**Kick-off: control computer for the wafer sorter**

The sorter needs its own control computer: an industrial PC in a closed case. It runs the robot and aligner and reports to the factory host. It stands low in the machine's frame and never touches a wafer. We expect to build 200 a year. This is a mid-priced product, and quick repair matters more than the last saving in parts.

- **Space:** at most 190 wide, 365 high and 470 mm deep, over knobs and sockets but without cables.
- **Mass:** at most 12 kg, so that one person can lift it out.
- **Connections:** four RS-232 lines, three wafer-reading cameras, Ethernet and a monitor at the rear. A five-pin DIN 41524 keyboard socket and a reset button at the front.
- **Growth:** three more half-length add-in cards, both ISA and PCI. One front bay for a 3.5 inch drive, cabled but empty.
- **Mains:** 110 or 220 V with no selector to set, and at most 2 A at 110 V in normal running, monitor not counted. Inlet at the rear. A front switch breaks both poles and also switches a rear monitor outlet of 2 A. The power supply must be exchangeable for a standard PS/2-size unit (150 x 86 x 140 mm).
- **Repair:** the processor electronics come out without disturbing the other cards. Cards and disk are changed without cutting a cable tie.
- **Cooling:** room air of 0 to 50 °C. The air intake is cleaned from the front without tools or loose parts, behind a door that opens at least 90 degrees. Some customers add a 10 mm filter pad there. The open door must stand 20 N pressed down on its free edge.
- **Safety:** a 12 mm test finger reaches neither fan blades nor mains, even with that door open. Earth pin to case at most 0.1 ohm.
- **Transport:** by road inside the sorter, cards fitted, with shocks of 5 g.
- **Cleaning:** wiped with diluted alcohol.

# The design

**What decides the size**

Three things are large and fixed: the PS/2 supply, the add-in cards and the 3.5 inch drives. The processor has to come out alone, which speaks against a motherboard. An ATX board is 305 mm high, and over an 86 mm supply it needs 391 mm against the 365 allowed. With the supply on edge beside the cards, the width passes 190 mm. Any repair of the board would also mean pulling every card.

I choose a passive backplane with the processor on a card of its own (PICMG 1.0, 338.5 x 122 mm). The backplane stands on the left wall and the cards lie flat, so everything comes out to the right. That card sets the depth. Its front edge is 53 mm behind the front face, which leaves room for the fan and a guide wall, and its rear edge is at 391.5 mm. The case is 172 x 330 x 408 mm, with the supply and drive bay at the bottom, the cards above them and the disk under the roof.

**Slots round a deep cooler**

The processor card takes the top slot with its parts facing down. Its cooler reaches 64 mm below the board, screw heads included, so a full-length card would hit it in any of the next three places. The other cards are 175 mm long and end 62 mm behind the cooler. The memory fills the place directly below, so that bracket position has no socket. Six slots remain, four PCI and two ISA. The serial and camera cards take one of each, which leaves three PCI and one ISA free.

**A box that opens on its long side**

One U of steel sheet makes the front, left and rear walls. Top and bottom panels are spot welded to its flanges, and the cover is the fourth side, held by four countersunk M3 screws. The panels' right edges are joggled by 1.61 mm, so the cover's 1.21 mm lips lie flush with 0.4 mm of play for paint and bending error.

I use 1.21 mm DC01. Welded case and cover come to about 5.3 kg. In 2 mm sheet they would weigh 5.3 x 2 / 1.21 = 8.8 kg and take the computer from about 9 to 12.5 kg, over the limit.

**Getting the heat out**

Boards, drives and fans should take about 80 W from the supply. An 80 mm fan at the upper front moves 64 m³/h free, and I count on half of that once fitted. The air then warms by 80 / (1.2 x 1005 x 32 / 3600) = 7.5 K by the time it reaches the supply, and by about 5 K at the processor. The supply's own fan blows it out at the rear.

The processor gives off 25.7 W. Its finned sink has 0.38 K/W to the air and 0.24 across the base, and the phase-change film adds 0.17. The junction is then at 55 + 25.7 x 0.79 = 75 °C in a 50 °C room; it bears 80.

**A door that loses nothing**

The door hangs on two shoulder screws and is held by one thumbscrew. A plain screw would come away in the hand. Here a turned ferrule is flared into the door, and the knob's lip is rolled in under the ferrule's rim. A spring lifts the screw 3.5 mm, which brings its tip from 4.2 to 0.7 mm behind the door's face, inside the 1.21 mm sheet.

Pressing 20 N on the free edge, 143 mm from the hinge axis, loads each pivot with 20 x 143 / 107 = 27 N. The hinge screw's 2.2 mm neck ends 2.6 mm from that load and sees up to 70 N mm there, or 67 MPa; the screw is of grade 12.9.

The fan's grille belongs to the pan behind the door, not to the door. Its largest hole is 6 mm, so the blades stay guarded while the door is open and no interlock is needed.

**Mains to the front and back**

The switch is at the front and the supply at the rear, so a five-core cord runs between them. The monitor outlet is tapped behind the two-pole rocker. The cord carries up to 4 A, and the rocker is rated 10 A. A boot covers the rocker's tabs, and a closed steel box guards the rest.

An ATX supply starts from a logic signal and has no lead for a front mains switch. I design a 150 W supply on the PS/2 hole pattern, with a voltage doubler that finds 110 or 220 V by itself. A ready-made AT supply would also fit, and I have not compared the costs.

Earth runs over five M4 studs with one wire on each. Toothed washers bite through paint and zinc.

**Holding cards on the road**

The cards plug in sideways, so a sideways shock pulls them out of their sockets. The processor's sink and fan alone weigh about 0.26 kg, or 13 N at 5 g. A steel bar with rubber pads presses all three cards home, and two screws free it. Brackets alone would hold only the rear ends.

The same sink hangs under its card. Gravity and a 5 g shock make 0.26 x 9.81 x 6 = 15 N; its spring clip is sized for 54 N.

The disk sits on rubber dampers in a carrier that slides in on two rails under the roof. A plug pair just behind the cover frees its power lead.

**Processes for 200 a year**

Dies for pressed or cast housings would be spread over too few cases. The sheet parts are laser cut and folded. The filter pan is the exception: its many holes and raised grille suit the turret punch. The welded case is powder coated in one piece, with threads and earth faces masked; cover, door, control plate, the bay's two plates and the drive tray are coated singly. The disk carrier, the card bar and the supply's box are galvanised sheet and stay unpainted. Ferrule, thumbscrew, knob and weld bosses are turned. Heat sinks are sawn from 6063 profiles. The processor's fins stand 31 mm high with 2.2 mm gaps, which needs a specialist's extrusion die.

Fans, switches, lamps, sockets, connectors, disk, processor, memory, ferrite cores and fasteners are bought.

**Order of assembly**

1. Press in nuts and studs, pin and weld the case, then coat it.
2. Fit the card guide, intake fan, door and control plate.
3. Fit the backplane, the drive tray and the bay's two plates.
4. Build and close the supply on the bench, slide it on to its two rests and screw it to the rear wall. Then tie the harnesses.
5. Plug in the cards and fit the blanks.
6. Plug the disk's leads in while its carrier is out, slide it in, then fit the bar.
7. Fit the cover, and test earth and insulation.

**Check against the brief**

- Space: met. 172 x 330 x 423 mm over thumbscrew and inlet, 427 with the thumbscrew loose.
- Mass: about 9 kg, an estimate; to be weighed.
- Connections: met in layout. A 37-pin port for the serial lines, a 15-pin port for the cameras, Ethernet, monitor, keyboard and reset.
- Growth: met, with four free slots; each added card needs a pad of its own on the bar. The bay is 102.4 mm wide for a 101.6 mm drive, about 0.33 mm a side after paint.
- Input current: about 1.4 A at 110 V for 80 W without the monitor, to be tested. At its full 150 W the supply would draw 2.6 A, over the limit. It reaches 2 A at about 80 x 2 / 1.4 = 114 W, so the load with every slot and the bay filled must be added up and kept below that before release.
- Voltage range: designed for both, to be tested. Switch and outlet: met; the outlet is wired for 2 A. Protection of the cord: missed. Outlet and cord lie before the supply's fuse, so they rely on the building's protection. That can let 16 A through 0.75 mm² cores, so a slow 5 A fuse must sit between inlet and cord before release. The supply's rear face has no room for its holder. A place inside the box, clear of board and wiring, has still to be worked out, and the model has no such fuse yet.
- PS/2 exchange: met for size and screws. Another unit needs matching plugs and a lead to the front switch.
- Repair: met. The bar comes off first, then each card comes out alone. No tie is cut for a card or the disk.
- Temperature: calculated only, to be tested. The processor's 5 K to spare rest on a guessed air flow. The flow through a filter pad has still to be worked out from the fan's curve, and the disk's temperature with it.
- Door: met, 114 degrees and captive. The 20 N load is to be tested at the folds and tack welds.
- Filter: met. A pad lying loose in the 12.2 mm behind the door could fall out when it opens, so the pan's upper and lower walls each have a 40 mm lip that holds it in. Behind the lips 10.7 mm are clear for its 10 mm.
- Test finger: met at the fan openings, 6 mm wide at most. A whole hand would fit through the empty drive bay's 102 x 52 mm opening, towards the open rear of the intake fan, so two screwed cover plates, one above the other and 1 mm apart, close it. A drive fills only the lower half, and the upper plate then stays on. The whole unit is to be tested.
- Earth resistance, 5 g shocks and wiping: to be tested.
- Cost: not costed.

The electronics carry the most risk. The large chips' pin tables must still be held against their data sheets, the memory's data tracks are not matched in length, and the firmware is not written.

design.py (build123d, millimetres) builds the pieces and their assembly, and ends with product, the parts list, where each made piece names the folder of its shop programs. Its other words: bodies: what moves as one, the first standing still; joins: how the copies of a body hold; joints: a tree, each at 0 in the pose drawn; after: joints that move first; holds_by: the pair that keeps a setting, or hand, or load; stops: copies that meet at the end of a range; springs: their two ends; order: each copy with the way it comes from, and how far; show: about six seconds of the product at work; yearly: how many are made in a year; spec: the ratings, loads, sizes and flows of such a product; drives: what moves each axis; tools: tool points with their payload; harnesses: wires and cables with their ends, holds and runs, cut to length. Part 1 of 4:

FILE: design.py
"""Wafer sorter control computer: a seven-slot passive-backplane PC in a folded steel case."""
import math

from build123d import *


X, Y, Z = Vector(1, 0, 0), Vector(0, 1, 0), Vector(0, 0, 1)
ON = (Align.CENTER, Align.CENTER, Align.MIN)
UNDER = (Align.CENTER, Align.CENTER, Align.MAX)

# ---- Case. Its sheets share one origin: the middle of the front face's lower edge.
WIDTH, HEIGHT, DEPTH = 172, 330, 408
T, BEND_R = 1.21, 1.0  # 18 gauge sheet, inside radius
THIN = 0.76  # 22 gauge: card brackets and the supply's lid
PCB = 1.6
FIT, COAT = 0.3, 0.2  # play at the end of a flange; what a cut-out is left larger for its paint
RO = T + BEND_R
RELIEF, CORNER = 0.9, RO + 0.5  # width of a bend relief, and its depth from the outer face: as the brake needs them
HALF = WIDTH / 2
LEFT, REAR, ROOF = -HALF + T, DEPTH - T, HEIGHT - T  # inner faces
FLANGE_X, FLANGE_L = (-65, 65), 22  # weld flanges of the front and rear walls
RETURN_L, RETURN_END = 14, 5  # flanges along the left wall and under the cover, and how far they stop short
WALL_END = 83.7  # beside their flanges the front and rear walls stop short of the cover's bends
PIN_HOLE, PIN_INSET = 3.2, 8  # two pins hold each piece in its place while it is welded; they stand so far from its bend
PANEL_PINS, PAN_PINS, GUIDE_PINS, FRAME_PINS = (40, DEPTH - 40), (225, 305), (216, 302), (-65, 25)  # along the flange
JOGGLE_X, JOGGLE_ANGLE = 66.2, 15  # a long ramp, for the brake
COVER_X, COVER_REAR_X, COVER_CORNER = 72.5, 75, 1.5  # edges of the cover's lips; the rear one's corners are cut off
COVER_PLAY = 0.4  # under each lip: the two take 0.28 of paint and 0.5 of error in bending and welding
JOGGLE = T + COVER_PLAY
WALL_STEP_X, WALL_STEP = 71.5, 1  # the edges of the front and rear walls step back under the lips
EDGE_HOLE_X, EDGE_HOLE_Y = 79.2, (85, DEPTH - 85)  # cover screws at the right, wall bracket nuts at the left
JIG_HOLES, JIG_HOLE_D = [(-60, 15), (60, 15)], 5
BAY_W, BAY_H, BAY_Z = 102.4, 51.6, 44.5  # as high as two 3.5 inch drives, 101.6 x 25.4; the tray takes the lower one
BAY_PLATE, BAY_PLATE_X, BAY_PLATE_Z = (126, 29), 58, (BAY_Z - 15, BAY_Z + 15)  # two plates close the empty bay, 1 apart; x of their screws, and their middles
BAY_SCREWS = [(x, z) for z in BAY_PLATE_Z for x in (-BAY_PLATE_X, BAY_PLATE_X)]
LABEL_W, LABEL_H, LABEL_AT, FILM = 77, 51, (-1.3, 130.2), 0.1
VENT_D, VENT_PITCH, VENT_COUNT, VENT_Z = 4, 7, (18, 2), 314  # rear vents

# ---- Fastenings
M3, M3_CLOSE, M3_CLEAR, M3_CLINCH, TAP_DEEP, M4 = 3, 3.2, 3.4, 4.2, 9, 4
CLINCH_BITE, CLINCH_DEEP = 0.14, 0.9  # the serrated ring of a clinch nut or standoff as a plain oversize
CLINCH_NUT = (6.3, 1.5)
CAPTIVE_WASHERS = [(6, 0.5), (5.5, 0.7)]  # of an M3 combination screw, flat and spring: across, thick
UNC6, UNC6_PITCH, UNC6_CLINCH = 3.5, 0.794, 4.8  # 6-32 UNC
UNC4, UNC4_PITCH = 2.8, 0.635  # 4-40 UNC
SINK_HOLE, SINK_D = 4, 5.6  # undercut countersunk M3
FAN_SCREW_D, FAN_SINK_HOLE, FAN_SINK_D = 5, 5.4, 7

# ---- Filter door and thumbscrew
DOOR_W, DOOR_H, DOOR_R, DOOR_Z, DOOR_GAP = 150, 108, 3, 265, 0.5
DOOR_X = 0.35  # the gap is wider at the hinge, where the edge swings 0.75 outward
SLOT_L, SLOT_W, SLOT_PITCH, SLOT_COUNT = 40, 3, (50, 8.2), (2, 12)
DOOR_TAB_Z, DOOR_TAB_L = (28.5, 47.5), 6  # stiffening tabs at the left edge, either side of the middle
PIVOT_X, PIVOT_Y, PIVOT_HOLE = -67.5, 5.3, 4.1
HINGE_HEAD, HINGE_SHOULDER, HINGE_NECK, HINGE_THREAD, HINGE_KEY = (7, 3), (4, 6), (2.2, 1.5), 7, (2, 1.5)  # a shoulder screw: across, long
BOSS, BOSS_SPIGOT, BOSS_HOLE = (7.5, 5.8), 4.4, 4.5  # the hinge screw's nut: across, high
TIGHT, CHAMFER = 0.04, 0.3  # press fits, on the diameter; edges of turned pieces
EAR_X, EAR_L, EAR_PLAY, SHIM_D = (-71.5, -59.5), 10, 0.5, 8  # a shim fills the lower play, and sets the door's height
DOOR_SWING = 114
KNOB_X, KNOB_D, KNOB_H, KNOB_BORE, KNOB_RIBS = 65, 12.5, 11.3, 10, 40
HEAD_D, HEAD_SLOT, HEAD_SLOT_ANGLE = 8.2, 1.2, -60
FERRULE_SEAT, FERRULE_D, FERRULE_RIM, FERRULE_H, FERRULE_BORE, LIP = 6.4, 7.6, 9.2, 5.8, 5.6, 0.8
FLARE, FLARE_DENT = 0.4, 0.5
FLOAT = 0.4  # the screw shifts so far either way to find its nut
SEAT_BORE, SCREW_TIP, SCREW_THREAD, COLLAR_TOP, KNOB_EYE, KNOB_EDGE, KNURL_Z = M3 + 2 * FLOAT, -4.2, 6.2, 9.3, 8.5, 0.6, 3
SPRING_D, SPRING_WIRE, SPRING_FREE = 5.2, 0.4, 10.5
HEAD_TOP, HEAD_SLOT_DEEP = KNOB_H + 0.2, 1.5
KNOB_TRAVEL, M3_PITCH = 3.5, 0.5
KNOB_LOW = FERRULE_H - 2 * LIP - KNOB_TRAVEL
KNOB_TURN = KNOB_TRAVEL / M3_PITCH * 360

# ---- Filter pan and fans
PAN_Y, PAN_X, LEDGE_X, PAN_NOTCH = 15, 56, 82, 8  # floor, right wall, end of the door's ledge; the left flange clears the top panel's
PAN_H = DOOR_H + 2 * (EAR_PLAY + T)
FILTER_LIP_X, FILTER_LIP_L = (-20, 20), 8  # a lip on the upper and the lower wall keeps a 10 mm filter pad in
GRILLE_D, GRILLE_H = 80, 1.5
GRILLE_RINGS = [(35.5, 6, 28, 0), (28.5, 5, 28, 0.5), (24, 3.2, 14, 0.5), (20.7, 5, 14, 0), (10, 5.5, 6, 0.5)]  # radius, hole, count, start in pitches
FAN_80 = dict(side=80, deep=25, pitch=71.5, hole=4.3, rim=4, bore=76.4, hub=35, lead=160, camber=0.14)  # lead: angle of the strut that carries the leads
INTAKE = dict(FAN_80, lead=117, camber=-0.14)  # it draws over its struts
FAN_70 = dict(FAN_80, side=70, deep=15, pitch=61.5, rim=7.5, bore=67, hub=31)
STRUT, LEAD_CHANNEL, BEARING_D, FAN_LABEL_RIM = (3.5, 2.5), (3.6, 2), 8, 2
BLADES, BLADE_T, BLADE_LEANS, TIP_GAP = 7, 1, (58, 36), 1  # leans: at the root and at the tip
SPARE_PITCH = 82.5  # holes for a 92 fan

# ---- Controls
WINDOW_W, WINDOW_H, WINDOW_Z = 137, 32, 176
PLATE_Y, PLATE_H, OVERLAY_T = 7, 58, 0.25
PLATE_SCREWS, PLATE_STUD, PLATE_NOTCH = [(x, y) for x in (-40, 40) for y in (-24, 24)], (-22, -17), (8, 7)  # its corners are notched to clear the hinge
PLATE_HOLE, WELD_STUD, WELD_STUD_FOOT = 4, (5, 4.5), (6.5, 0.8)  # the holes take up 0.5 of welding error; across and depth of thread; across, high
CONTROL_Z = -0.5  # from the window's middle
DIN_X, ROCKER_X, LAMP_X, LAMP_PITCH, RESET_X = -46.3, -4.4, 26.6, 14.3, 47.8
DIN_HOLE, LAMP_HOLE, ROCKER_CUT, RESET_CUT = 18.1, 6.3, (19.2, 22), (12.8, 13.8)  # as painted
ROCKER_TILT, RESET_STROKE = 10, 1
ROCKER_DEEP, ROCKER_TABS, RESET_DEEP, RESET_TABS = 12.5, [(x, y) for x in (0, 7) for y in (-5.5, 5.5)], 12, [(-2.5, 0), (2.5, 0)]
BOOT_WALL, BOOT_NECK, BOOT_Z = 1.5, 6.5, (5.6, 28, 42, 47)  # its mouth, shoulder, neck and end, behind the rocker's bezel
BOOT_GRIP = 1  # its cuff is moulded so much smaller than the rocker's body, which stretches it by 5%
DIN_RIM, DIN_THREAD, DIN_BORE, DIN_FACE = (19.5, 1.4), (18, 12), 15.8, -1.8  # M18 x 0.75
DIN_GROOVE, DIN_KEYWAY = (11.8, 13.8, 9), (2.5, 4.3)  # DIN 41524: room for the plug's skirt; for its rib: width, and floor from the middle
DIN_LINER, DIN_SLOT = 0.25, (3, 0.7)  # the screen contact that lines the keyway; the slot of a contact's fork
RESET_BEZEL, RESET_CAP, RESET_DISH = (15.4, 15.4, 3.3), (6.6, 12, 3), (40, 0.6)  # dish: radius, depth
DIN_DEEP, DIN_PINS = 13.8, [(3.5 * math.cos(a), -3.5 * math.sin(a)) for a in map(math.radians, (0, 90, 180, 45, 135))]  # contacts 1 to 5
LAMP_DEEP, LAMP_LEGS = 5.5, [(-1.27, 0), (1.27, 0)]

# ---- Drive tray and disk
TRAY_W, TRAY_Y, TRAY_Z, TRAY_TOP, TRAY_R = BAY_W, (15, 150), 8, 28, 6
TRAY_FEET = [(x, y) for x in (-42, 42) for y in (32, 132)]
DRIVE_SCREW_Z, PARKED_SCREWS = 23.5, [(-1, 27), (1, 39)]  # side, y; a drive is screwed through the slots
TRAY_POST_D, TRAY_POST_DEEP, TRAY_POST_POINT, TRAY_POST_MOUTH = 5.4, 5, 0.9, 3.6  # a thick barrel: 10 mm2 bear round the countersunk hole
DRIVE_H, DRIVE_HOLE_Z = 25.4, 5  # a 3.5 inch floppy drive, and its side holes above its base
DRIVE_SLOTS, DRIVE_SLOT_L, DRIVE_SLOT_Z = (87, 117), 8, BAY_Z - DRIVE_H + DRIVE_HOLE_Z
RIB_X, RIB_Y, RIB_RAMP = 33, 88, (15, 5)  # two ribs, folded up out of the floor, carry a drive level with the bay's lower edge
BAY_PLUG, BAY_PLUG_AT = (6, 47.6, 9), (-46.5, 39)  # the loose end of the 34-way ribbon
BAY_RIBBON_Z = TRAY_Z + T + BAY_PLUG[2] - 1
CLAMP, CLAMP_WAY, CLAMP_BASE, CLAMP_Z = (14, 52, 4.5), (44, 1), 1.8, 102  # on the front wall; the ribbon's way through it
BAY_FOLD = [[x, BAY_PLUG_AT[1], z] for x, z in ((-49, CLAMP_Z), (-49, 29), (-26, 26.5), (-26, BAY_RIBBON_Z))]
CARRIER_SCREWS = [(x, y) for x in (-72, 9) for y in (75.5, 276)]
CARRIER_X, CARRIER_Y, CARRIER_Z, CARRIER_FOOT = (LEFT + COAT, 60), (66, 285.5), 296.5, 15  # the left wall stops it under its screws
RAIL_X, RAIL_L, RAIL_LIP, RAIL_PLAY = -10, 134, 9, 0.4
RAIL_DROP = RAIL_PLAY + COVER_PLAY  # unscrewed, the carrier sinks on to its rails and passes under the joggle
CARRIER_SIDE, CARRIER_SIDE_Y, CARRIER_WINDOW = 14, (72, 250), (90, 14, 3)  # height and ends of the side flanges; the air's way through each leg
CARRIER_VENT, CARRIER_PASS, CARRIER_PASS_Y = (64, 120, 6), (60, 16, 3), 79  # from the disk's middle
DISK, DISK_AT, DISK_HOLES = (101.6, 146, 26.1), (-22, 161), [(x, y) for x in (-47.625, 47.625) for y in (31.7, -12.75)]  # SFF-8301
DAMPER_HOLE, DAMPER_D, DAMPER_H, DAMPER_BORE, DAMPER_SQUEEZE = 7.5, 9.4, 3, 4.5, 0.4

# ---- PS/2 supply. Its origin: the middle of its rear face's lower edge.
PSU_W, PSU_H, PSU_D = 150, 86, 140
PSU_X, PSU_Z = -2.5, 5.5
PSU_SCREWS = [(69, 80), (-69, 80), (69, 16), (-45, 6)]  # PS/2 pattern
PSU_FAN = (23, 42.3)
PSU_ARCS = [(35, 6, 35), (24.5, 6, 30), (14.2, 5.5, 25)]  # radius, width, half angle
PSU_EYES_R, PSU_EYE_D = 6.2, 4
IEC_X, INLET_Z, OUTLET_Z, IEC_PITCH = -46, 23.3, 60.6, 40  # IEC 60320
INLET_CUT, OUTLET_CUT, IEC_FLANGE = (27.5, 20), (32.5, 25), 3
IEC_PINS, INLET_DEEP, OUTLET_DEEP, IEC_TAB = [(-7, 2), (7, 2), (0, -2)], 14, 17, 8  # the two poles, earth
IEC_BLADE, TAB, INLET_FLOOR, INLET_PINS = (2, 4), (0.8, 4.8), -11.5, (12, 15)  # sections of a pin and of its solder tab; lengths of a pole and of the earth
OUTLET_WAY, OUTLET_FLOOR, CONTACT_T, CONTACT_GRIP, CONTACT_TOP = (2.6, 4.6), -12, 0.3, 1.7, 0.5  # a contact's leaves close to less than a pin's thickness
SELECTOR_HOLES = [(IEC_X + x, 72.3) for x in (-15.8, 15.8)]
PSU_OPENING_R, PSU_OPENING_X, PSU_OPENING_Z, PSU_OPENING_CHAMFER = 39, -75, (12.7, 83.2), 5.5  # in the rear wall
PSU_SLOT, PSU_SLOT_LAND, PSU_SLOT_SHIFT = (6, 4), (8.6, 6.6), -1  # in the rear wall, for the supply's screws
PSU_LABEL, PSU_LABEL_Z, SELECTOR_D = (39, 9), 40.1, 3
PSU_LID_SCREWS, PSU_LID_SCREW_Z, PSU_LID_FOOT, PSU_SKIRT, PSU_SKIRT_Y = (-108, -50), 9, 1, 15, (-118, -30)
PSU_TABS, PSU_TAB, PSU_TAB_SCREW = [(-41, 0, -1), (-3.5, -PSU_D, 1)], (34, 13), 8  # they tie the two faces to the lid: x, y and the way they point; width, length
REST_Y, REST_W, REST_TOP, REST_FOOT, REST_ANGLE, REST_PLAY = (282, 372), 14, 90, 14, 25, 0.1  # two bridges under the supply
PSU_VENT_W, PSU_VENT_PITCH, PSU_VENTS = 3.5, 7, [((0, 34), 17, 36), ((-3.5, 68), 10, 22)]  # rows: middle, count, length
PSU_BOARD, PSU_BOARD_Y, PSU_BOARD_Z = (134, 100), -84, 8
PSU_BOARD_HOLES = [(x, y) for x in (-61, 61) for y in (-44, 44)]
INSULATOR_T, INSULATOR_SPARE, INSULATOR_HOLE = 0.25, 2, 5
PSU_SINK_WEB, PSU_FIN_PITCH, COMPOUND = 6, 6.5, 0.05  # a film of compound lies under each device
# fin: span and thickness; feet, seats: its screws in the board and its devices, from the middle
MAINS_SINK = dict(middle=(-22, -18), length=60, height=48, fin=(18, 2.5), count=4, feet=(-25, 25), seats=(-12, 12))
RECTIFIER_SINK = dict(middle=(28, 22), length=52, height=72, fin=(54, 2), count=6, feet=(-6, 23), seats=(-18, 6, 16))
TO220_Z, TO220_LEGS = 19, [(-2.54, 2.65), (0, 7), (2.54, 2.65)]  # legs: across, from the back
TO220_BACK, TO220_TAB, THERMOSTAT_TAB = ((-5, 5), (-12.5, 3.3)), 2.7, 1.3  # from the screw; thick under its head
TO220_PIN, TO220_HOLE = (0.85, 0.6, PCB + 1), 1.2
PSU_SINK_HOLES, PSU_SINK_SEATS = ([(sink["middle"][0], sink["middle"][1] + y) for sink in (MAINS_SINK, RECTIFIER_SINK) for y in sink[holes]] for holes in ("feet", "seats"))
DEVICE_WAYS = (-1, -1, 1, 1, -1)  # the way they face: two transistors, two rectifiers, the thermostat
DEVICES_AT = [(x + way * (PSU_SINK_WEB / 2 + COMPOUND), y, way) for (x, y), way in zip(PSU_SINK_SEATS, DEVICE_WAYS)]
CORD_EXIT, LEADS_EXIT = (-52, 68), (50, 68)  # x, z in the front face
CORD_BUSHING, LEAD_BUSHING, BUSHING_HEAD, BUSHING_TAIL = (12.7, 11.4, 7.2), (22.2, 19.6, 12), 6.4, 9.6  # hole, flats, bore: it squeezes a cord of 7.4, and 16 leads of 2.4 with 4 of 1.6 that lie 12.2 across
TRANSFORMER_AT, DRIVER_AT, CAPACITORS_AT, CHOKE_AT = (3, 16), (3, -22), [(-46, -13.5), (-46, -32.5)], (48.5, 18)  # on the board
INLET_STUD, CORD_STUD = (-67, -24), (-66, 50)  # the earth of the inlet: x, y on the floor; of the cord: x, z on the front face
EARTH_STACK = (0.8, 0.8, 0.9)  # on each stud: toothed washer, the ring of one wire, lock washer
RAILS = {"+5V": (5, 18), "+12V": (12, 4.2), "-5V": (-5, 0.5), "-12V": (-12, 0.5)}  # volts, amps
# The leads' pads, five to a row. +5 V and ground both reach the first row, so that each has wide copper to the output filter
LEAD_PADS_AT, LEAD_NETS = (47.5, -25), """+5V +5V GND  GND  GND
                                          +5V +5V GND  GND  -5V
                                          +5V +5V GND  GND  -12V
                                          PG  GND +12V +12V +12V""".split()
LEAD_HOLE, LEAD_PADS = 1.5, [((k % 5 - 2) * 3.6, (1.5 - k // 5) * 3.6) for k in range(len(LEAD_NETS))]

# ---- Wound parts of the supply
# Transformers. e: the E core; seat: its height above the board; builds: the layers, from the bobbin outward
EI33 = dict(e=(12.7, 33, 23.8), leg=9.7, window=(23.6, 19.2), yoke=5, seat=5.5, cheek=26, wall=0.9, rail=(6, 30), room=17.2, builds=(1.6, 0.3, 1.8, 0.9, 0.3))
EI16 = dict(e=(4.8, 16, 12.4), leg=4, window=(12, 10.4), yoke=2, seat=3, cheek=14.5, wall=0.6, rail=(3, 17), room=9, builds=(0.5, 0.3, 1, 0.8, 0.2))
BOBBIN_PLAY, BOBBIN_PINS = 0.4, (22.5, 5)  # pins of the EI33: rows, pitch
WRAP_SPARE = 2  # a yoke's wrap runs on past its ends
SECONDARY_HOLE, SECONDARY_PINS = 2, [(BOBBIN_PINS[0] / 2, (k - 2.5) * BOBBIN_PINS[1]) for k in range(6)]
RING, RING_BUILDS = (26.9, 14.5, 11.1), [(1, 1.3), (1.3, 2.1)]  # T106 core; windings outside and in the eye
CHOKE_BASE, CHOKE_ROWS, CHOKE_PINS = (15, 28, 1.6), 10, [(-10, 2.6), (-2.5, 1.3), (2.5, 1.3), (10, 1.8)]  # y and hole: +5, -5, -12, +12 V
RING_ENDS, RING_SEAT = 35, 15.3  # angle of the ends from the base; axis above it

# ---- Card cage
SLOT_STEP, SLOT_Z0 = 20.32, 132
SLOT_Z = [SLOT_Z0 + k * SLOT_STEP for k in range(8)]  # middles of the brackets
PCI_SLOTS, ISA_SLOTS = (0, 1, 2, 3), (4, 5, 7)  # all but the processor's take half-length cards; its memory and cooler fill the place below it
CAMERA_SLOT, SERIAL_SLOT, CPU_SLOT = 1, 4, 7
BLANK_SLOTS = [k for k in range(8) if k not in (CAMERA_SLOT, SERIAL_SLOT, CPU_SLOT)]
BACKPLANE_X, BACKPLANE_Y, BACKPLANE_Z = -HALF + 10, (118, 386), (108, 290)
BACKPLANE_HOLES = [(y, z) for y in (126, 229, 380) for z in (114, 230, 271)] + [(175.5, 114), (229, 186), (380, 172)]  # the last three back the power plug and the PCI slots
AT_NETS = "PG +5V +12V -12V GND GND GND GND -5V +5V +5V +5V"  # IBM AT power header; P8 and P9 share one housing, so they can't be swapped
AT_PLUG_AT, AT_PITCH, AT_HOLE = (57.5, 19), 3.96, 1.7  # on the backplane
SOCKET_H, SOCKET_DEEP, SOCKET_W, SOCKET_END = 15.1, 7.6, 9, 3
CARD_X = BACKPLANE_X + PCB + SOCKET_H - SOCKET_DEEP  # the fingers' edge
CARD_Y, CARD_SHOULDER, PORT_H = 391.5, 8, 6.3  # rear edge; finger height; port axis above the board
BEVEL, BEVEL_ANGLE = 1.1, 20  # of the fingers' edge
CARD_OFFSET = PORT_H + PCB / 2  # board's middle from its bracket's
ISA_TABS = [(19.2, 100.2), (105.6, 153.6)]  # from the card's rear edge: 31 and 18 contacts at 2.54
PCI_TABS = [(41, 103.9), (105.8, 120.4)]  # 5 V 32 bit PCI: 49 and 11 contacts at 1.27
PICMG_SHIFT = 130  # the processor card's PCI fingers lie in line with its ISA fingers
CPU_CARD, SHORT_CARD = (338.5, 122), (175, 106.7)  # PICMG 1.0; half length
FRAME_Y, SHELF_X, KEEPER_X, KEEPER_L, FRAME_Z, FRAME_FOOT = 393, 37.6, -79, 8, (113, 289), 14
PORT_WINDOW_X, PORT_WINDOW, CAGE_WINDOW = -15, (96, 14), (100, 168)  # middle; one slot's in the frame; all slots' in the rear wall
BRACKET_W, BRACKET_L, BRACKET_TAB, TONGUE_W, TONGUE_L = 18.4, 120, 11.4, 10.2, 7.3  # the ISA and PCI card bracket
BRACKET_HEAD, BRACKET_NECK, BRACKET_SCREW = (-10.7, 6.7), 2.9, (5.1, -BRACKET_W / 2)  # its tab is set over, and the screw's notch is in line with one edge
BRACKET_EAR = (1.8, -12.4)  # beyond the notch, 21.6 over all; it starts behind the bend, so that the next card draws out past it
BRACKET_NOTCH, POST_HOLE, D_CUT, LAN_CUT = 4.4, 3.1, (1.6, 9.6), (13, 11.5)  # a D-sub's cut-out: beyond its shell, across
D_SUB = {9: (30.8, 25, 16.9), 15: (39.1, 33.3, 25.2), 37: (69.3, 63.5, 55.4)}  # IEC 60807 flange, posts, shell
CPU_PORTS, SERIAL_PORTS, CAMERA_PORTS, LAN_AT = [(9, 42), (9, 76)], [(37, 52)], [(15, 52)], 18  # shell, height on the card; plugs are 34 wide
D_PINS = {"Service": (9, (5, 4), (2.77, 2.84)), "Video": (9, (5, 5, 5), (2.29, 1.98)), "Serial": (37, (19, 18), (2.77, 2.84)), "Camera": (15, (8, 7), (2.77, 2.84))}  # shell, rows, pitches
D_PLUGS, D_STAGGER = ("Service",), {"Video": (-0.25, 0.9, -0.25)}  # a computer's RS-232 port has pins; the three rows of an HD15 are staggered
D_NOSE, D_WALL, D_PLAY, D_PIN = (8.3, 6), 0.4, 0.5, 1  # a plug's shell inside: height, length; a socket's is smaller by the play
PORT_X, D_DEEP, D_LOCK, PEG_HOLE = FRAME_Y - THIN - CARD_Y, 14, 9.5, 3.2  # a port's flange from the card's edge; its back and its board locks from the flange
LAN, LAN_PEGS = (16, 13.5, 21), [(-10.9, -5.7), (-10.9, 5.7)]
GUIDE_Y, GUIDE_X, GUIDE_Z, GUIDE_AT, GUIDE_L, GUIDE_PEGS = 44, 56, 206, -2, 100, 88
GUIDE_NOTCH, GUIDE_FLANGE_X, GUIDE_PEG_HOLE = RETURN_L + 3, 46, 4.2
GUIDE_VENTS, GUIDE_VENT_W, GUIDE_VENT_R = [(-56, -4), (4, 31)], 80, 3  # from the processor card: only the strip behind its guide crosses the fan
BAR_X, BAR_Y, BAR_Z, BAR_W, BAR_H, BAR_SLOT = CARRIER_X[1], 228, (5, 312), 24, 10, 6
LUG_W, LUG_L, LUG_FOOT, LUG_SCREW = 20, 22, 16, 14
BAR_SCREW_Z = (T + LUG_SCREW, CARRIER_Z + 8)  # in the lug, and in the disk carrier's side
PAD, PAD_T, PAD_SQUEEZE, PAD_GROOVE, PAD_LEAD = 10, 10, (1, 2.3), 3.5, 1.2  # squeeze: of the short and the long pad
CPU_AT, CPU_SOCKET, CPU_SOCKET_H, CPU_WELL = (-272, 58), 56, 5.5, 26  # on the card; socket 370
CPU_PLATE, CPU_DIE, CPU_WATTS = (49.5, 49.5, 1.2), (9, 11, 0.8), 25.7  # FC-PGA: a bare die on a laminate; its design power
THERMAL_PAD = (16, 16, 0.05)  # phase-change film, as it lies once melted: 0.17 K/W on the die
DIE_GUARD, DIE_GUARD_WINDOW, DIE_GUARD_T = 45, 24, 0.75  # stands 0.1 clear of the laminate, and keeps the sink from rocking on the die
SINK_SEAT = CPU_SOCKET_H + CPU_PLATE[2] + CPU_DIE[2] + THERMAL_PAD[2]
BRIDGE_AT, BRIDGE, BRIDGE_SINK, BRIDGE_FINS = (CPU_AT[0] + 63.5, CPU_AT[1]), (35, 30, 2.3), (35, 12, 2.5), (8, 1.4)  # side, cap, height; side, height, base; count, thickness
# The processor's sink has 0.07 m2: 0.38 K/W at 25 m3/h, and 0.24 across its base. With the film, in a room of 50 C and case air of 55 C, the junction is at 75 C; it bears 80
SINK_L, SINK_H, SINK_BASE, SINK_WALL, SINK_HEAD = 70, 38, 7, 2.5, (6, 14)  # the heads of its two walls take the fan's screws
SINK_SIDE = FAN_70["pitch"] - SINK_HEAD[0] + 2 * SINK_WALL
SINK_FIN, SINK_FIN_PITCH, SINK_FIN_COUNT, SINK_LANE = 1.1, 3.3, 7, 9  # on each side of the clip's lane
SINK_FINS = [(SINK_LANE + SINK_FIN) / 2 + SINK_FIN_PITCH * k for k in range(SINK_FIN_COUNT)]
SINK_TAP_DEEP, SINK_NOTCH = 12, 8.6
CLIP_LUG, CLIP_LUG_Z = (3, 3.6, 2), 2.5  # on the socket
CLIP_W, CLIP_R, CLIP_SEAT, CLIP_RISE, CLIP_END, CLIP_EYE = 8, 3.1, 8, 5, 0.8, (4, 3)
CLIP_FREE = 8  # degrees: set free, each arm rises 3.4, so the clip presses with 54 N at 850 MPa
FLOPPY_HEADER, HEADER_H = (-300, 112), 9  # on the card
DISK_HEADER, FRONT_HEADERS = (-43, 112), {"J5": (-318, 97), "J6": (-306, 97), "J7": (-300, 97), "J8": (-294, 97)}  # keyboard, power lamp, disk lamp, reset
DIMM_AT, DIMM, DIMM_SEAT = (-160, 92), (133.35, 1.27, 30), 3  # 168 pins

# ---- Wiring
CORD_D, MOUNT, MOUNT_H, TIE_HOLE = 7.4, 19, 4.6, 4
CORD_TIES = [(205, 80, -Y), (140, 86, -Y), (88, 128, Z)]  # on the left wall: y, z, the cord's way
CASE_STUDS = [(50, 135), (28, 135)]  # y, z on the left wall: the earth from the cord, and that to the control plate
TIE_INSET, TIE_OFF = 5, 3  # a tie's hole, and the disk's four leads, from the sheet's edge
WALL_TIES, RISER_TIES = (-28, 8), (GUIDE_Z + TIE_INSET, ROOF - GUIDE_NOTCH - TIE_INSET)  # along the guide wall's lower edge; up its right edge
RISER_Y = 44.3  # the disk's leads rise between the ways out of the intake fan and of the processor card
SIDE_TIE_Y, CARRIER_TIE, DISK_FEED = 165, (28, 270), (66, 110, 317)  # on the disk carrier's side and floor; the plug pair that frees it, just behind the cover
DISK_SOCKETS, DISK_SOCKET_Z, DISK_SOCKET_H, DISK_SOCKET_DEEP = [(16, 56), (-33, 21.4)], 5, 6.6, 8  # middle and width; seen from the plugs, the 40 ways are at the left and power at the right
DISK_PLUG, BAY_POWER_PLUG, BAY_POWER_AT = (21.2, 6.4, 25, 5.08), (10, 4.6, 14, 2.5), (43, 126)  # width, height, length, pitch


def at(point, axis=Z, x=None):
    """The place at point whose z runs along axis."""
    return Location(Plane(origin=point, z_dir=axis, x_dir=x or (Y if abs(Vector(axis).X) > 0.5 else X)))


def wall_y(y):
    """Sketch plane across the case: (x, z), facing the front."""
    return Plane.XZ.offset(-y)


def square(pitch, centre=(0, 0)):
    return [(centre[0] + a * pitch / 2, centre[1] + b * pitch / 2) for a in (-1, 1) for b in (-1, 1)]


def block(xs, ys, zs):
    (x0, x1), (y0, y1), (z0, z1) = sorted(xs), sorted(ys), sorted(zs)
    return Solid.make_box(x1 - x0, y1 - y0, z1 - z0, Plane((x0, y0, z0)))


def folded(plane, points, length, t=T, r=BEND_R):
    """Bent sheet: one face runs through the points on plane, and the metal lies to their left."""
    points = [Vector(p) for p in points]
    ways = [(b - a).normalized() for a, b in zip(points, points[1:])]
    lefts = [Z.cross(w) for w in ways]
    others = [p + (a + b) * (t / (1 + a.dot(b))) for p, a, b in zip(points, lefts[:1] + lefts, lefts + lefts[-1:])]
    section = Face(Wire.make_polygon(points + others[::-1]))
    for near, far, a, b in zip(points[1:], others[1:], ways, ways[1:]):
        for corner, radius in zip((near, far), (r + t, r) if a.cross(b).Z > 0 else (r, r + t)):
            section = section.fillet_2d(radius, [section.vertices().sort_by_distance(corner)[0]])
    return Solid.extrude(plane * section, plane.z_dir * length)


def flange(a, b, out, up, length, foot=0, relief=RELIEF, t=T, r=BEND_R):
    """Folds a flange on the sheet in hand. a to b is the bend's outer corner; the sheet runs toward it along out and turns along up.
    A foot turns on outward at the flange's end. Without reliefs, the sheet ends where the bend begins."""
    a, b = Vector(a), Vector(b)
    along = out.cross(up)
    plane, width = Plane(a if (b - a).dot(along) > 0 else b, out, along), (b - a).length
    if relief:
        notches = [block((-r - t - 0.5, t), (0, t), side) for side in ((-relief, 0), (width, width + relief))]
        add(plane * block((-r - t, t), (0, t), (0, width)).fuse(*notches), mode=Mode.SUBTRACT)
    legs = [(0, length - t), (foot, length - t)] if foot else [(0, length)]
    add(folded(plane, [(-r - t - 0.4, 0), (0, 0), *legs], width, t, r))


# ======== Case
def pin_holes(ys, zs):
    """Through the left wall, or through a flange that is welded to it."""
    with Locations(*[at((LEFT, y, z), X) for y in ys for z in zs]):
        Cylinder(PIN_HOLE / 2, 2 * T, mode=Mode.SUBTRACT)


def make_chassis():
    """Front, left and rear walls; the top and bottom are panels of their own"""
    edge = HALF - T
    with BuildPart() as chassis:
        add(folded(Plane.XY.offset(T), [(WALL_END, DEPTH), (-HALF, DEPTH), (-HALF, 0), (WALL_END, 0)], HEIGHT - 2 * T))
        with Locations(*[(-HALF, y, z) for y in (0, DEPTH) for z in (0, HEIGHT)]):  # corner reliefs
            Box(2 * RO + 0.6, 2 * RO + 0.6, 4 * T + 0.6, mode=Mode.SUBTRACT)
        with Locations(*[(HALF, y, z) for y in (0, DEPTH) for z in (T, ROOF)]):
            Box(2 * (HALF - WALL_STEP_X), 2 * RO, 2 * WALL_STEP, mode=Mode.SUBTRACT)
        flange((edge, 0, RETURN_END), (edge, 0, HEIGHT - RETURN_END), X, Y, RETURN_L)
        for low, high in ((0, FRAME_Z[0]), (FRAME_Z[1], HEIGHT)):  # the cards pass between
            flange((edge, DEPTH, low + RETURN_END), (edge, DEPTH, high - RETURN_END), X, -Y, RETURN_L)
        for y, inward in ((0, Y), (DEPTH, -Y)):
            for z, out in ((T, -Z), (ROOF, Z)):
                flange((FLANGE_X[0], y, z), (FLANGE_X[1], y, z), out, inward, FLANGE_L)
        with BuildSketch(wall_y(T)):
            with Locations((0, DOOR_Z)):
                RectangleRounded(DOOR_W + 2 * (DOOR_GAP + DOOR_X), DOOR_H + 2 * DOOR_GAP, DOOR_R + DOOR_GAP)
            with Locations((0, WINDOW_Z)):
                Rectangle(WINDOW_W, WINDOW_H)
            with Locations((0, BAY_Z)):
                Rectangle(BAY_W, BAY_H)
            with Locations(*BAY_SCREWS):
                Circle(M3_CLINCH / 2)
        extrude(amount=T, mode=Mode.SUBTRACT)
        for side in (-1, 1):
            x, z = WINDOW_W / 2 - RELIEF, WINDOW_Z + side * WINDOW_H / 2
            flange((-x, 0, z), (x, 0, z), Z * -side, Y, PLATE_Y - OVERLAY_T - FIT)
        with BuildSketch(wall_y(DEPTH)):
            fan_x, (low, high), x, c = PSU_X + PSU_FAN[0], PSU_OPENING_Z, PSU_OPENING_X, PSU_OPENING_CHAMFER
            with Locations((fan_x, PSU_Z + PSU_FAN[1])):
                Circle(PSU_OPENING_R)
            Polygon((fan_x, low), (fan_x, high), (x + c, high), (x, high - c), (x, low + c), (x + c, low), align=None)
            with Locations(*[(PSU_X + x + PSU_SLOT_SHIFT, PSU_Z + z) for x, z in PSU_SCREWS]):
                SlotOverall(*PSU_SLOT_LAND, mode=Mode.SUBTRACT)
                SlotOverall(*PSU_SLOT)
            with Locations((PORT_WINDOW_X, (SLOT_Z[0] + SLOT_Z[-1]) / 2)):
                RectangleRounded(*CAGE_WINDOW, 2)
            with Locations(*[(x, FRAME_Z[1] + PIN_INSET) for x in FRAME_PINS]):
                Circle(PIN_HOLE / 2)
            with Locations((0, VENT_Z)), GridLocations(VENT_PITCH, VENT_PITCH, *VENT_COUNT):
                Circle(VENT_D / 2)
        extrude(amount=T, mode=Mode.SUBTRACT)
        with Locations(*[at((LEFT, y, z), X) for y, z in BACKPLANE_HOLES]):
            Hole(M3_CLINCH / 2, 2 * T)
        with Locations(*[at((LEFT, y, z), X) for y, z in CASE_STUDS]):
            Hole(M4 / 2, 2 * T)
        pin_holes(PANEL_PINS, [PIN_INSET, HEIGHT - PIN_INSET])
        pin_holes([PAN_Y + PIN_INSET], PAN_PINS)
        pin_holes([GUIDE_Y + PIN_INSET], GUIDE_PINS)
    return chassis.part


def panel(screws):
    """A panel whose outer face is z = 0, with a flange for the left wall and a joggle for the cover."""
    run = JOGGLE / math.tan(math.radians(JOGGLE_ANGLE))
    with BuildPart() as sheet:
        add(folded(wall_y(DEPTH), [(LEFT, RETURN_L), (LEFT, 0), (JOGGLE_X, 0), (JOGGLE_X + run, JOGGLE), (HALF - RO, JOGGLE)], DEPTH))
        for ends in ((0, RO + 0.3), (DEPTH - RO - 0.3, DEPTH)):  # room for the front and rear walls
            add(block((-HALF, LEFT + CORNER), ends, (0, RETURN_L)), mode=Mode.SUBTRACT)
            add(block((JOGGLE_X - 0.5, HALF), ends, (0, RETURN_L)), mode=Mode.SUBTRACT)
        with Locations(*[(x, y) for x in (-EDGE_HOLE_X, EDGE_HOLE_X) for y in EDGE_HOLE_Y]):
            Hole(M3_CLINCH / 2)
        with Locations(*JIG_HOLES):
            Hole(JIG_HOLE_D / 2)
        pin_holes(PANEL_PINS, [PIN_INSET])
        with Locations(*[at((x, y, 0), -Z) for x, y in screws]):
            CounterSinkHole(SINK_HOLE / 2, SINK_D / 2, counter_sink_angle=90)
    return sheet.part


def make_bottom_panel():
    with BuildPart() as bottom:
        add(panel(TRAY_FEET))
    return bottom.part


def make_top_panel():
    with BuildPart() as top:
        add(panel(CARRIER_SCREWS).mirror(Plane.XY.offset(HEIGHT / 2)))
    return top.part


def make_cover():
    with BuildPart() as cover:
        add(folded(wall_y(DEPTH), [(COVER_X, 0), (HALF, 0), (HALF, HEIGHT), (COVER_X, HEIGHT)], DEPTH))
        ends = RO + RELIEF
        flange((HALF, DEPTH + T, ends), (HALF, DEPTH + T, HEIGHT - ends), Y, -X, HALF - COVER_REAR_X)
        add(block((COVER_REAR_X, HALF - CORNER), (DEPTH, DEPTH + T), (T + 0.3, ROOF - 0.3)))
        chamfer(cover.edges().filter_by(Axis.Y).filter_by_position(Axis.Y, DEPTH, DEPTH + T).group_by(Axis.X)[0], COVER_CORNER)
        with Locations(*[at((EDGE_HOLE_X, y, z), way) for y in EDGE_HOLE_Y for z, way in ((0, -Z), (HEIGHT, Z))]):
            CounterSinkHole(SINK_HOLE / 2, SINK_D / 2, 2 * T, 90)
    return cover.part


def make_filter_pan():
    """Closes the filter's room behind the door; carries the fan, the door's hinge and its nut."""
    half = PAN_H / 2
    short, long = half - PAN_NOTCH, half - CORNER  # half lengths of the left flange and the right wall
    with BuildPart() as pan:
        add(block((LEFT + CORNER, PAN_X - CORNER), (PAN_Y, PAN_Y + T), (DOOR_Z - half + RO, DOOR_Z + half - RO)))
        add(block((LEFT + RO, 0), (PAN_Y, PAN_Y + T), (DOOR_Z - short, DOOR_Z + short)))
        add(block((0, PAN_X - RO), (PAN_Y, PAN_Y + T), (DOOR_Z - long, DOOR_Z + long)))
        for side in (-1, 1):
            z = DOOR_Z + side * half
            flange((LEFT + CORNER, PAN_Y + T, z), (PAN_X - CORNER, PAN_Y + T, z), Z * side, -Y, PAN_Y - FIT, relief=0)
            flange((FILTER_LIP_X[0], T + FIT, z), (FILTER_LIP_X[1], T + FIT, z), -Y, Z * -side, FILTER_LIP_L)
        flange((LEFT, PAN_Y, DOOR_Z - short), (LEFT, PAN_Y, DOOR_Z + short), -X, Y, RETURN_L, relief=0)
        flange((PAN_X, PAN_Y + T, DOOR_Z - long), (PAN_X, PAN_Y + T, DOOR_Z + long), X, -Y, PAN_Y, foot=LEDGE_X - PAN_X, relief=0)
        for y, mode in ((PAN_Y, Mode.ADD), (PAN_Y + T, Mode.SUBTRACT)):  # the grille is raised clear of the blades
            with Locations(at((0, y, DOOR_Z), -Y)):
                Cone(GRILLE_D / 2 + GRILLE_H, GRILLE_D / 2, GRILLE_H, align=ON, mode=mode)
        with BuildSketch(wall_y(PAN_Y + T)):
            with Locations((0, DOOR_Z)):
                Circle(GRILLE_RINGS[-1][1] / 2)
                for radius, hole, count, start in GRILLE_RINGS:
                    with PolarLocations(radius, count, start * 360 / count):
                        Circle(hole / 2)
                with Locations(*square(FAN_80["pitch"]), *square(SPARE_PITCH)):
                    Circle(FAN_SINK_HOLE / 2)
        extrude(amount=T + GRILLE_H, mode=Mode.SUBTRACT)
        with Locations(at((KNOB_X, T, DOOR_Z), -Y)):
            Hole(M3_CLINCH / 2)
        with Locations((PIVOT_X, PIVOT_Y, DOOR_Z)):
            Hole(BOSS_HOLE / 2)
        pin_holes([PAN_Y + PIN_INSET], PAN_PINS)
    return pan.part


def make_slot_frame():
    """Recessed rear wall for the card brackets: a shelf for their screws, a slotted lip for their tongues"""
    (low, high), back = FRAME_Z, REAR - FRAME_Y
    xs, zs = (KEEPER_X + CORNER, SHELF_X - CORNER), (low + RO + 0.5, high - CORNER)
    with BuildPart() as frame:
        add(block(xs, (FRAME_Y, FRAME_Y + T), (low + RO, high - RO)))
        add(block((KEEPER_X + RO, SHELF_X - RO), (FRAME_Y, FRAME_Y + T), zs))
        for z, out in ((low, -Z), (high, Z)):
            flange((xs[0], FRAME_Y, z), (xs[1], FRAME_Y, z), out, Y, back, foot=FRAME_FOOT, relief=0)
        flange((SHELF_X, FRAME_Y, zs[0]), (SHELF_X, FRAME_Y, zs[1]), X, Y, back - FIT, relief=0)
        flange((KEEPER_X, FRAME_Y + T, zs[0]), (KEEPER_X, FRAME_Y + T, zs[1]), -X, -Y, KEEPER_L, relief=0)
        with BuildSketch(wall_y(FRAME_Y + T)):
            with Locations(*[(PORT_WINDOW_X, z) for z in SLOT_Z]):
                RectangleRounded(*PORT_WINDOW, 1)
        extrude(amount=T, mode=Mode.SUBTRACT)
        for z in SLOT_Z:
            add(block((KEEPER_X, KEEPER_X + CORNER), (FRAME_Y + T - RO - 0.1, FRAME_Y + T), (z - TONGUE_W / 2 - 0.4, z + TONGUE_W / 2 + 0.4)), mode=Mode.SUBTRACT)
        with Locations(*[(SHELF_X, FRAME_Y, z) for z in SLOT_Z]), Locations(at((0, *BRACKET_SCREW), X)):
            Hole(M3_CLINCH / 2, 2 * T)
        with Locations(*[at((x, REAR, high + PIN_INSET), Y) for x in FRAME_PINS]):
            Hole(PIN_HOLE / 2)
    return frame.part


def make_guide_wall():
    """Carries the guide of the processor card, and lets the fan's air through on both its sides"""
    with BuildPart() as wall:
        add(block((LEFT + RO, GUIDE_X - RO), (GUIDE_Y, GUIDE_Y + T), (GUIDE_Z, ROOF - GUIDE_NOTCH)))
        add(block((LEFT + GUIDE_NOTCH, GUIDE_FLANGE_X), (GUIDE_Y, GUIDE_Y + T), (GUIDE_Z, ROOF - RO)))
        flange((LEFT, GUIDE_Y, GUIDE_Z), (LEFT, GUIDE_Y, ROOF - GUIDE_NOTCH), -X, Y, RETURN_L, relief=0)
        flange((LEFT + GUIDE_NOTCH, GUIDE_Y, ROOF), (GUIDE_FLANGE_X, GUIDE_Y, ROOF), Z, Y, RETURN_L, relief=0)
        with BuildSketch(wall_y(GUIDE_Y + T)):
            with Locations((GUIDE_AT, card_z(CPU_SLOT))):
                for low, high in GUIDE_VENTS:
                    with Locations((0, (low + high) / 2)):
                        RectangleRounded(GUIDE_VENT_W, high - low, GUIDE_VENT_R)
                with GridLocations(GUIDE_PEGS, 0, 2, 1):
                    Circle(GUIDE_PEG_HOLE / 2)
            with Locations(*[(x, GUIDE_Z + TIE_INSET) for x in WALL_TIES], *[(GUIDE_X - TIE_INSET, z) for z in RISER_TIES]):
                Circle(TIE_HOLE / 2)
        extrude(amount=T, mode=Mode.SUBTRACT)
        pin_holes([GUIDE_Y + PIN_INSET], GUIDE_PINS)
    return wall.part


def make_carrier_rail():
    """A channel, open toward +y, that is welded under the top panel at z = 0, pinned through its screw holes. Turned round, it is the rear one"""
    web, lip = -RAIL_PLAY - T, CARRIER_Z - RAIL_DROP - T - ROOF
    with BuildPart() as rail:
        add(folded(Plane.YZ.offset(-RAIL_L / 2), [(CARRIER_FOOT, 0), (web, 0), (web, lip), (web + RAIL_LIP, lip)], RAIL_L))
        with BuildSketch(wall_y(-RAIL_PLAY)):
            with Locations((0, (CARRIER_Z - ROOF) / 2)):
                RectangleRounded(CARRIER_WINDOW[0] + 2 * (RAIL_X - DISK_AT[0]), *CARRIER_WINDOW[1:])
        extrude(amount=T, mode=Mode.SUBTRACT)
        with Locations(*[(side * (x - RAIL_X), y - CARRIER_Y[0]) for x, y in CARRIER_SCREWS[::2] for side in (-1, 1)]):
            Hole(SINK_HOLE / 2, 2 * T)
    return rail.part


def make_supply_rest():
    """Welded on the bottom panel at z = 0; the supply slides up its ramp, to the height of its screws"""
    rise, top = PSU_Z - REST_PLAY - 2 * T, REST_TOP / 2
    foot = top + rise / math.tan(math.radians(REST_ANGLE))
    with BuildPart() as rest:
        add(folded(wall_y(REST_W / 2), [(-foot - REST_FOOT, 0), (-foot, 0), (-top, rise), (top, rise), (foot, 0), (foot + REST_FOOT, 0)], REST_W))
    return rest.part


def make_bar_lug():
    """Welded to the bottom panel at z = 0; the hold-down bar lies on x = 0"""
    with BuildPart() as lug:
        add(folded(wall_y(LUG_W / 2), [(-LUG_FOOT, 0), (0, 0), (0, LUG_L)], LUG_W))
        with Locations(at((0, 0, LUG_SCREW), X)):
            Hole(M3_CLINCH / 2)
    return lug.part

def make_weld_boss():
    """Tapped M3 for a hinge screw. Its spigot sits in the pan's wall, and two tacks hold it"""
    with BuildPart() as boss:
        Cylinder(BOSS[0] / 2, BOSS[1], align=ON)
        chamfer(boss.edges().filter_by(GeomType.CIRCLE), CHAMFER)
        Cylinder(BOSS_SPIGOT / 2, T, align=UNDER)
        Hole(M3 / 2)
    return boss.part


def make_bay_plate():
    """Closes one half of the empty drive bay from the front; its back is z = 0"""
    with BuildPart() as plate:
        with BuildSketch():
            RectangleRounded(*BAY_PLATE, DOOR_R)
            with GridLocations(2 * BAY_PLATE_X, 0, 2, 1):
                Circle(M3_CLEAR / 2, mode=Mode.SUBTRACT)
        extrude(amount=T)
    return plate.part


def make_rating_label():
    with BuildPart() as label:
        with BuildSketch():
            RectangleRounded(LABEL_W, LABEL_H, 2)
        extrude(amount=FILM)
    return label.part


# ======== Door
def make_door():
    left = DOOR_X - DOOR_W / 2
    with BuildPart() as door:
        with BuildSketch(wall_y(T)):
            with Locations((DOOR_X, 0)):
                RectangleRounded(DOOR_W, DOOR_H, DOOR_R)
                with GridLocations(*SLOT_PITCH, *SLOT_COUNT):
                    SlotOverall(SLOT_L, SLOT_W, mode=Mode.SUBTRACT)
        extrude(amount=T)
        for side in (-1, 1):
            flange((EAR_X[0], 0, side * DOOR_H / 2), (EAR_X[1], 0, side * DOOR_H / 2), Z * side, Y, EAR_L)
            flange((left, 0, side * DOOR_TAB_Z[0]), (left, 0, side * DOOR_TAB_Z[1]), -X, Y, DOOR_TAB_L)
        with Locations((PIVOT_X, PIVOT_Y, 0)):
            Hole(PIVOT_HOLE / 2)
        with Locations(at((KNOB_X, T, 0), Y)):
            CounterSinkHole(FERRULE_SEAT / 2, FERRULE_SEAT / 2 + FLARE, counter_sink_angle=90)
    return door.part


def make_hinge_screw():
    """Its shoulder is drawn tight on the pan's wall at z = 0, and the door's ear turns on it"""
    with BuildPart() as screw:
        with Locations((0, 0, -HINGE_NECK[1])):
            Cylinder(M3 / 2, HINGE_THREAD - HINGE_NECK[1], align=UNDER)
        Cylinder(HINGE_NECK[0] / 2, HINGE_NECK[1], align=UNDER)
        Cylinder(HINGE_SHOULDER[0] / 2, HINGE_SHOULDER[1], align=ON)
        with Locations((0, 0, HINGE_SHOULDER[1])):
            Cylinder(HINGE_HEAD[0] / 2, HINGE_HEAD[1], align=ON)
        rims = screw.edges().sort_by(Axis.Z)
        chamfer([rims[0], rims[-1]], CHAMFER)
        with BuildSketch(Plane.XY.offset(HINGE_SHOULDER[1] + HINGE_HEAD[1])):
            RegularPolygon(HINGE_KEY[0] / 2, 6, major_radius=False)
        extrude(amount=-HINGE_KEY[1], mode=Mode.SUBTRACT)
    return screw.part


def make_hinge_shim():
    with BuildPart() as shim:
        Cylinder(SHIM_D / 2, EAR_PLAY, align=ON)
        Hole(PIVOT_HOLE / 2)
    return shim.part


def ferrule(flare=0, dent=0):
    """The door's face is z = 0; the rim keeps the knob captive. A cone punch dents the bore and flares the seat into the door's countersink."""
    with BuildPart() as sleeve:
        with BuildSketch(Plane.XZ):
            seat, body, rim, bore, eye = FERRULE_SEAT / 2, FERRULE_D / 2, FERRULE_RIM / 2, FERRULE_BORE / 2, SEAT_BORE / 2
            end = [(eye, dent - T), (eye + dent, -T), (seat + flare, -T), (seat, flare - T)] if flare else [(eye, -T), (seat, -T)]
            Polygon(*end, (seat, 0), (body, 0), (body, FERRULE_H - LIP), (rim, FERRULE_H - LIP), (rim, FERRULE_H), (bore, FERRULE_H), (bore, LIP), (eye, LIP), align=None)
        revolve(axis=Axis.Z)
    return sleeve.part


def make_ferrule():
    return ferrule(FLARE, FLARE_DENT)


def make_knob():
    """Its lip is rolled in under the ferrule's rim."""
    low = KNOB_LOW
    with BuildPart() as knob:
        with BuildSketch(Plane.XZ):
            out, bore, lip, top = KNOB_D / 2, KNOB_BORE / 2, FERRULE_D / 2 + FLOAT, KNOB_EYE / 2
            Polygon((lip, low), (out - LIP, low), (out, low + LIP), (out, KNOB_H - KNOB_EDGE), (out - KNOB_EDGE, KNOB_H), (top, KNOB_H), (top, COLLAR_TOP),
                    (bore, COLLAR_TOP), (bore, low + LIP), (lip, low + LIP), align=None)
        revolve(axis=Axis.Z)
        with BuildSketch(Plane.XY.offset(KNURL_Z)):  # straight knurl
            with PolarLocations(KNOB_D / 2 + 0.2, KNOB_RIBS):
                Rectangle(0.6, 0.6, rotation=45)
        extrude(amount=KNOB_H, mode=Mode.SUBTRACT)
    return knob.part


def make_thumbscrew():
    """M3; its collar stops on the ferrule, and its knurl bites into the knob: drawn as a plain oversize"""
    with BuildPart() as screw:
        with BuildSketch(Plane.XZ):
            collar, head, top = (KNOB_BORE + TIGHT) / 2, HEAD_D / 2, HEAD_TOP
            Polygon((0, SCREW_TIP), (M3 / 2 - 0.4, SCREW_TIP), (M3 / 2, SCREW_TIP + 0.4), (M3 / 2, FERRULE_H), (collar, FERRULE_H), (collar, COLLAR_TOP - CHAMFER), (collar - CHAMFER, COLLAR_TOP), (head, COLLAR_TOP),
                    (head, top - CHAMFER), (head - CHAMFER, top), (0, top), align=None)
        revolve(axis=Axis.Z)
        with Locations((0, 0, top)):
            Box(KNOB_D, HEAD_SLOT, HEAD_SLOT_DEEP, align=UNDER, mode=Mode.SUBTRACT)
    return screw.part


def make_knob_spring():
    """Lifts the screw clear of its nut"""
    with BuildPart() as spring:
        Cylinder(SPRING_D / 2, FERRULE_H - LIP, align=ON)
        Hole(SPRING_D / 2 - SPRING_WIRE)
    return spring.part


# ======== Controls: z = 0 is the plate's front, z runs toward the user
def control_holes(spare=COAT):
    with BuildSketch() as holes:
        with Locations((DIN_X, CONTROL_Z)):
            Circle((DIN_HOLE + COAT) / 2)
        with Locations((ROCKER_X, CONTROL_Z)):
            Rectangle(ROCKER_CUT[0] + spare, ROCKER_CUT[1] + spare)
        with Locations((LAMP_X, CONTROL_Z)), GridLocations(0, LAMP_PITCH, 1, 2):
            Circle((LAMP_HOLE + spare) / 2)
        with Locations((RESET_X, CONTROL_Z)):
            Rectangle(RESET_CUT[0] + spare, RESET_CUT[1] + spare)
    return holes.sketch


def make_control_plate():
    """Its ends fold forward and close the window's sides."""
    x, reach = WINDOW_W / 2 + T, PLATE_Y - T - FIT
    with BuildPart() as plate:
        add(folded(wall_y(PLATE_H / 2), [(-x, reach), (-x, -T), (x, -T), (x, reach)], PLATE_H))
        extrude(control_holes(), amount=-T, mode=Mode.SUBTRACT)
        with GridLocations(2 * x, PLATE_H, 2, 2):
            Box(2 * PLATE_NOTCH[0], 2 * PLATE_NOTCH[1], 2 * PLATE_Y, mode=Mode.SUBTRACT)
        with Locations(*PLATE_SCREWS):
            Hole(PLATE_HOLE / 2)
        with Locations(PLATE_STUD):
            Hole(M4 / 2)
    return plate.part


def make_overlay():
    with BuildPart() as overlay:
        Box(WINDOW_W - 2 * BEND_R, WINDOW_H + 6, OVERLAY_T, align=ON)
        extrude(control_holes(spare=1), amount=OVERLAY_T, mode=Mode.SUBTRACT)
    return overlay.part


def barbs(half, grip, width, reach=0.5):
    """Two snap wedges on a body that is half wide either way in x; they catch behind a panel of grip."""
    with BuildPart() as wedges:
        with BuildSketch(Plane.XZ):
            Polygon((half - 0.3, -grip), (half - 0.3, -grip - 4), (half + reach, -grip), align=None)
            mirror(about=Plane.YZ)
        extrude(amount=width / 2, both=True)
    return wedges.part


def din_keyway(within, z, grown=0):
    """The keyway's outline inside a circle, at the height z."""
    width, floor = DIN_KEYWAY
    with BuildSketch() as keyway:
        with Locations((0, DIN_BORE / 2)):
            SlotOverall(DIN_BORE - 2 * (floor - grown), width + 2 * grown, rotation=90)
        Circle(within / 2, mode=Mode.INTERSECT)
    return Plane.XY.offset(z) * keyway.sketch


def din_screen_room():
    """What the keyway and its liner take of the insert; the liner's foot reaches the shell behind the groove's floor."""
    core, _, deep = DIN_GROOVE
    with BuildPart() as room:
        extrude(din_keyway(core, DIN_FACE, DIN_LINER), amount=-deep)
        extrude(din_keyway(DIN_BORE, -DIN_THREAD[1], DIN_LINER), amount=DIN_THREAD[1] + DIN_FACE - deep)
    return room.part


def make_keyboard_socket():
    """The shell, with the U-shaped screen contact in which the plug's rib slides."""
    with BuildPart() as shell:
        Cylinder(DIN_RIM[0] / 2, DIN_RIM[1], align=ON)
        fillet(shell.edges().sort_by(Axis.Z)[-1], 0.8)
        Cylinder(DIN_THREAD[0] / 2, DIN_THREAD[1], align=UNDER)
        with Locations((0, 0, DIN_RIM[1])):
            CounterSinkHole(DIN_BORE / 2, DIN_BORE / 2 + 0.6, counter_sink_angle=90)
        add(din_screen_room())
        extrude(din_keyway(DIN_GROOVE[1], DIN_FACE), amount=-DIN_GROOVE[2], mode=Mode.SUBTRACT)
    return shell.part
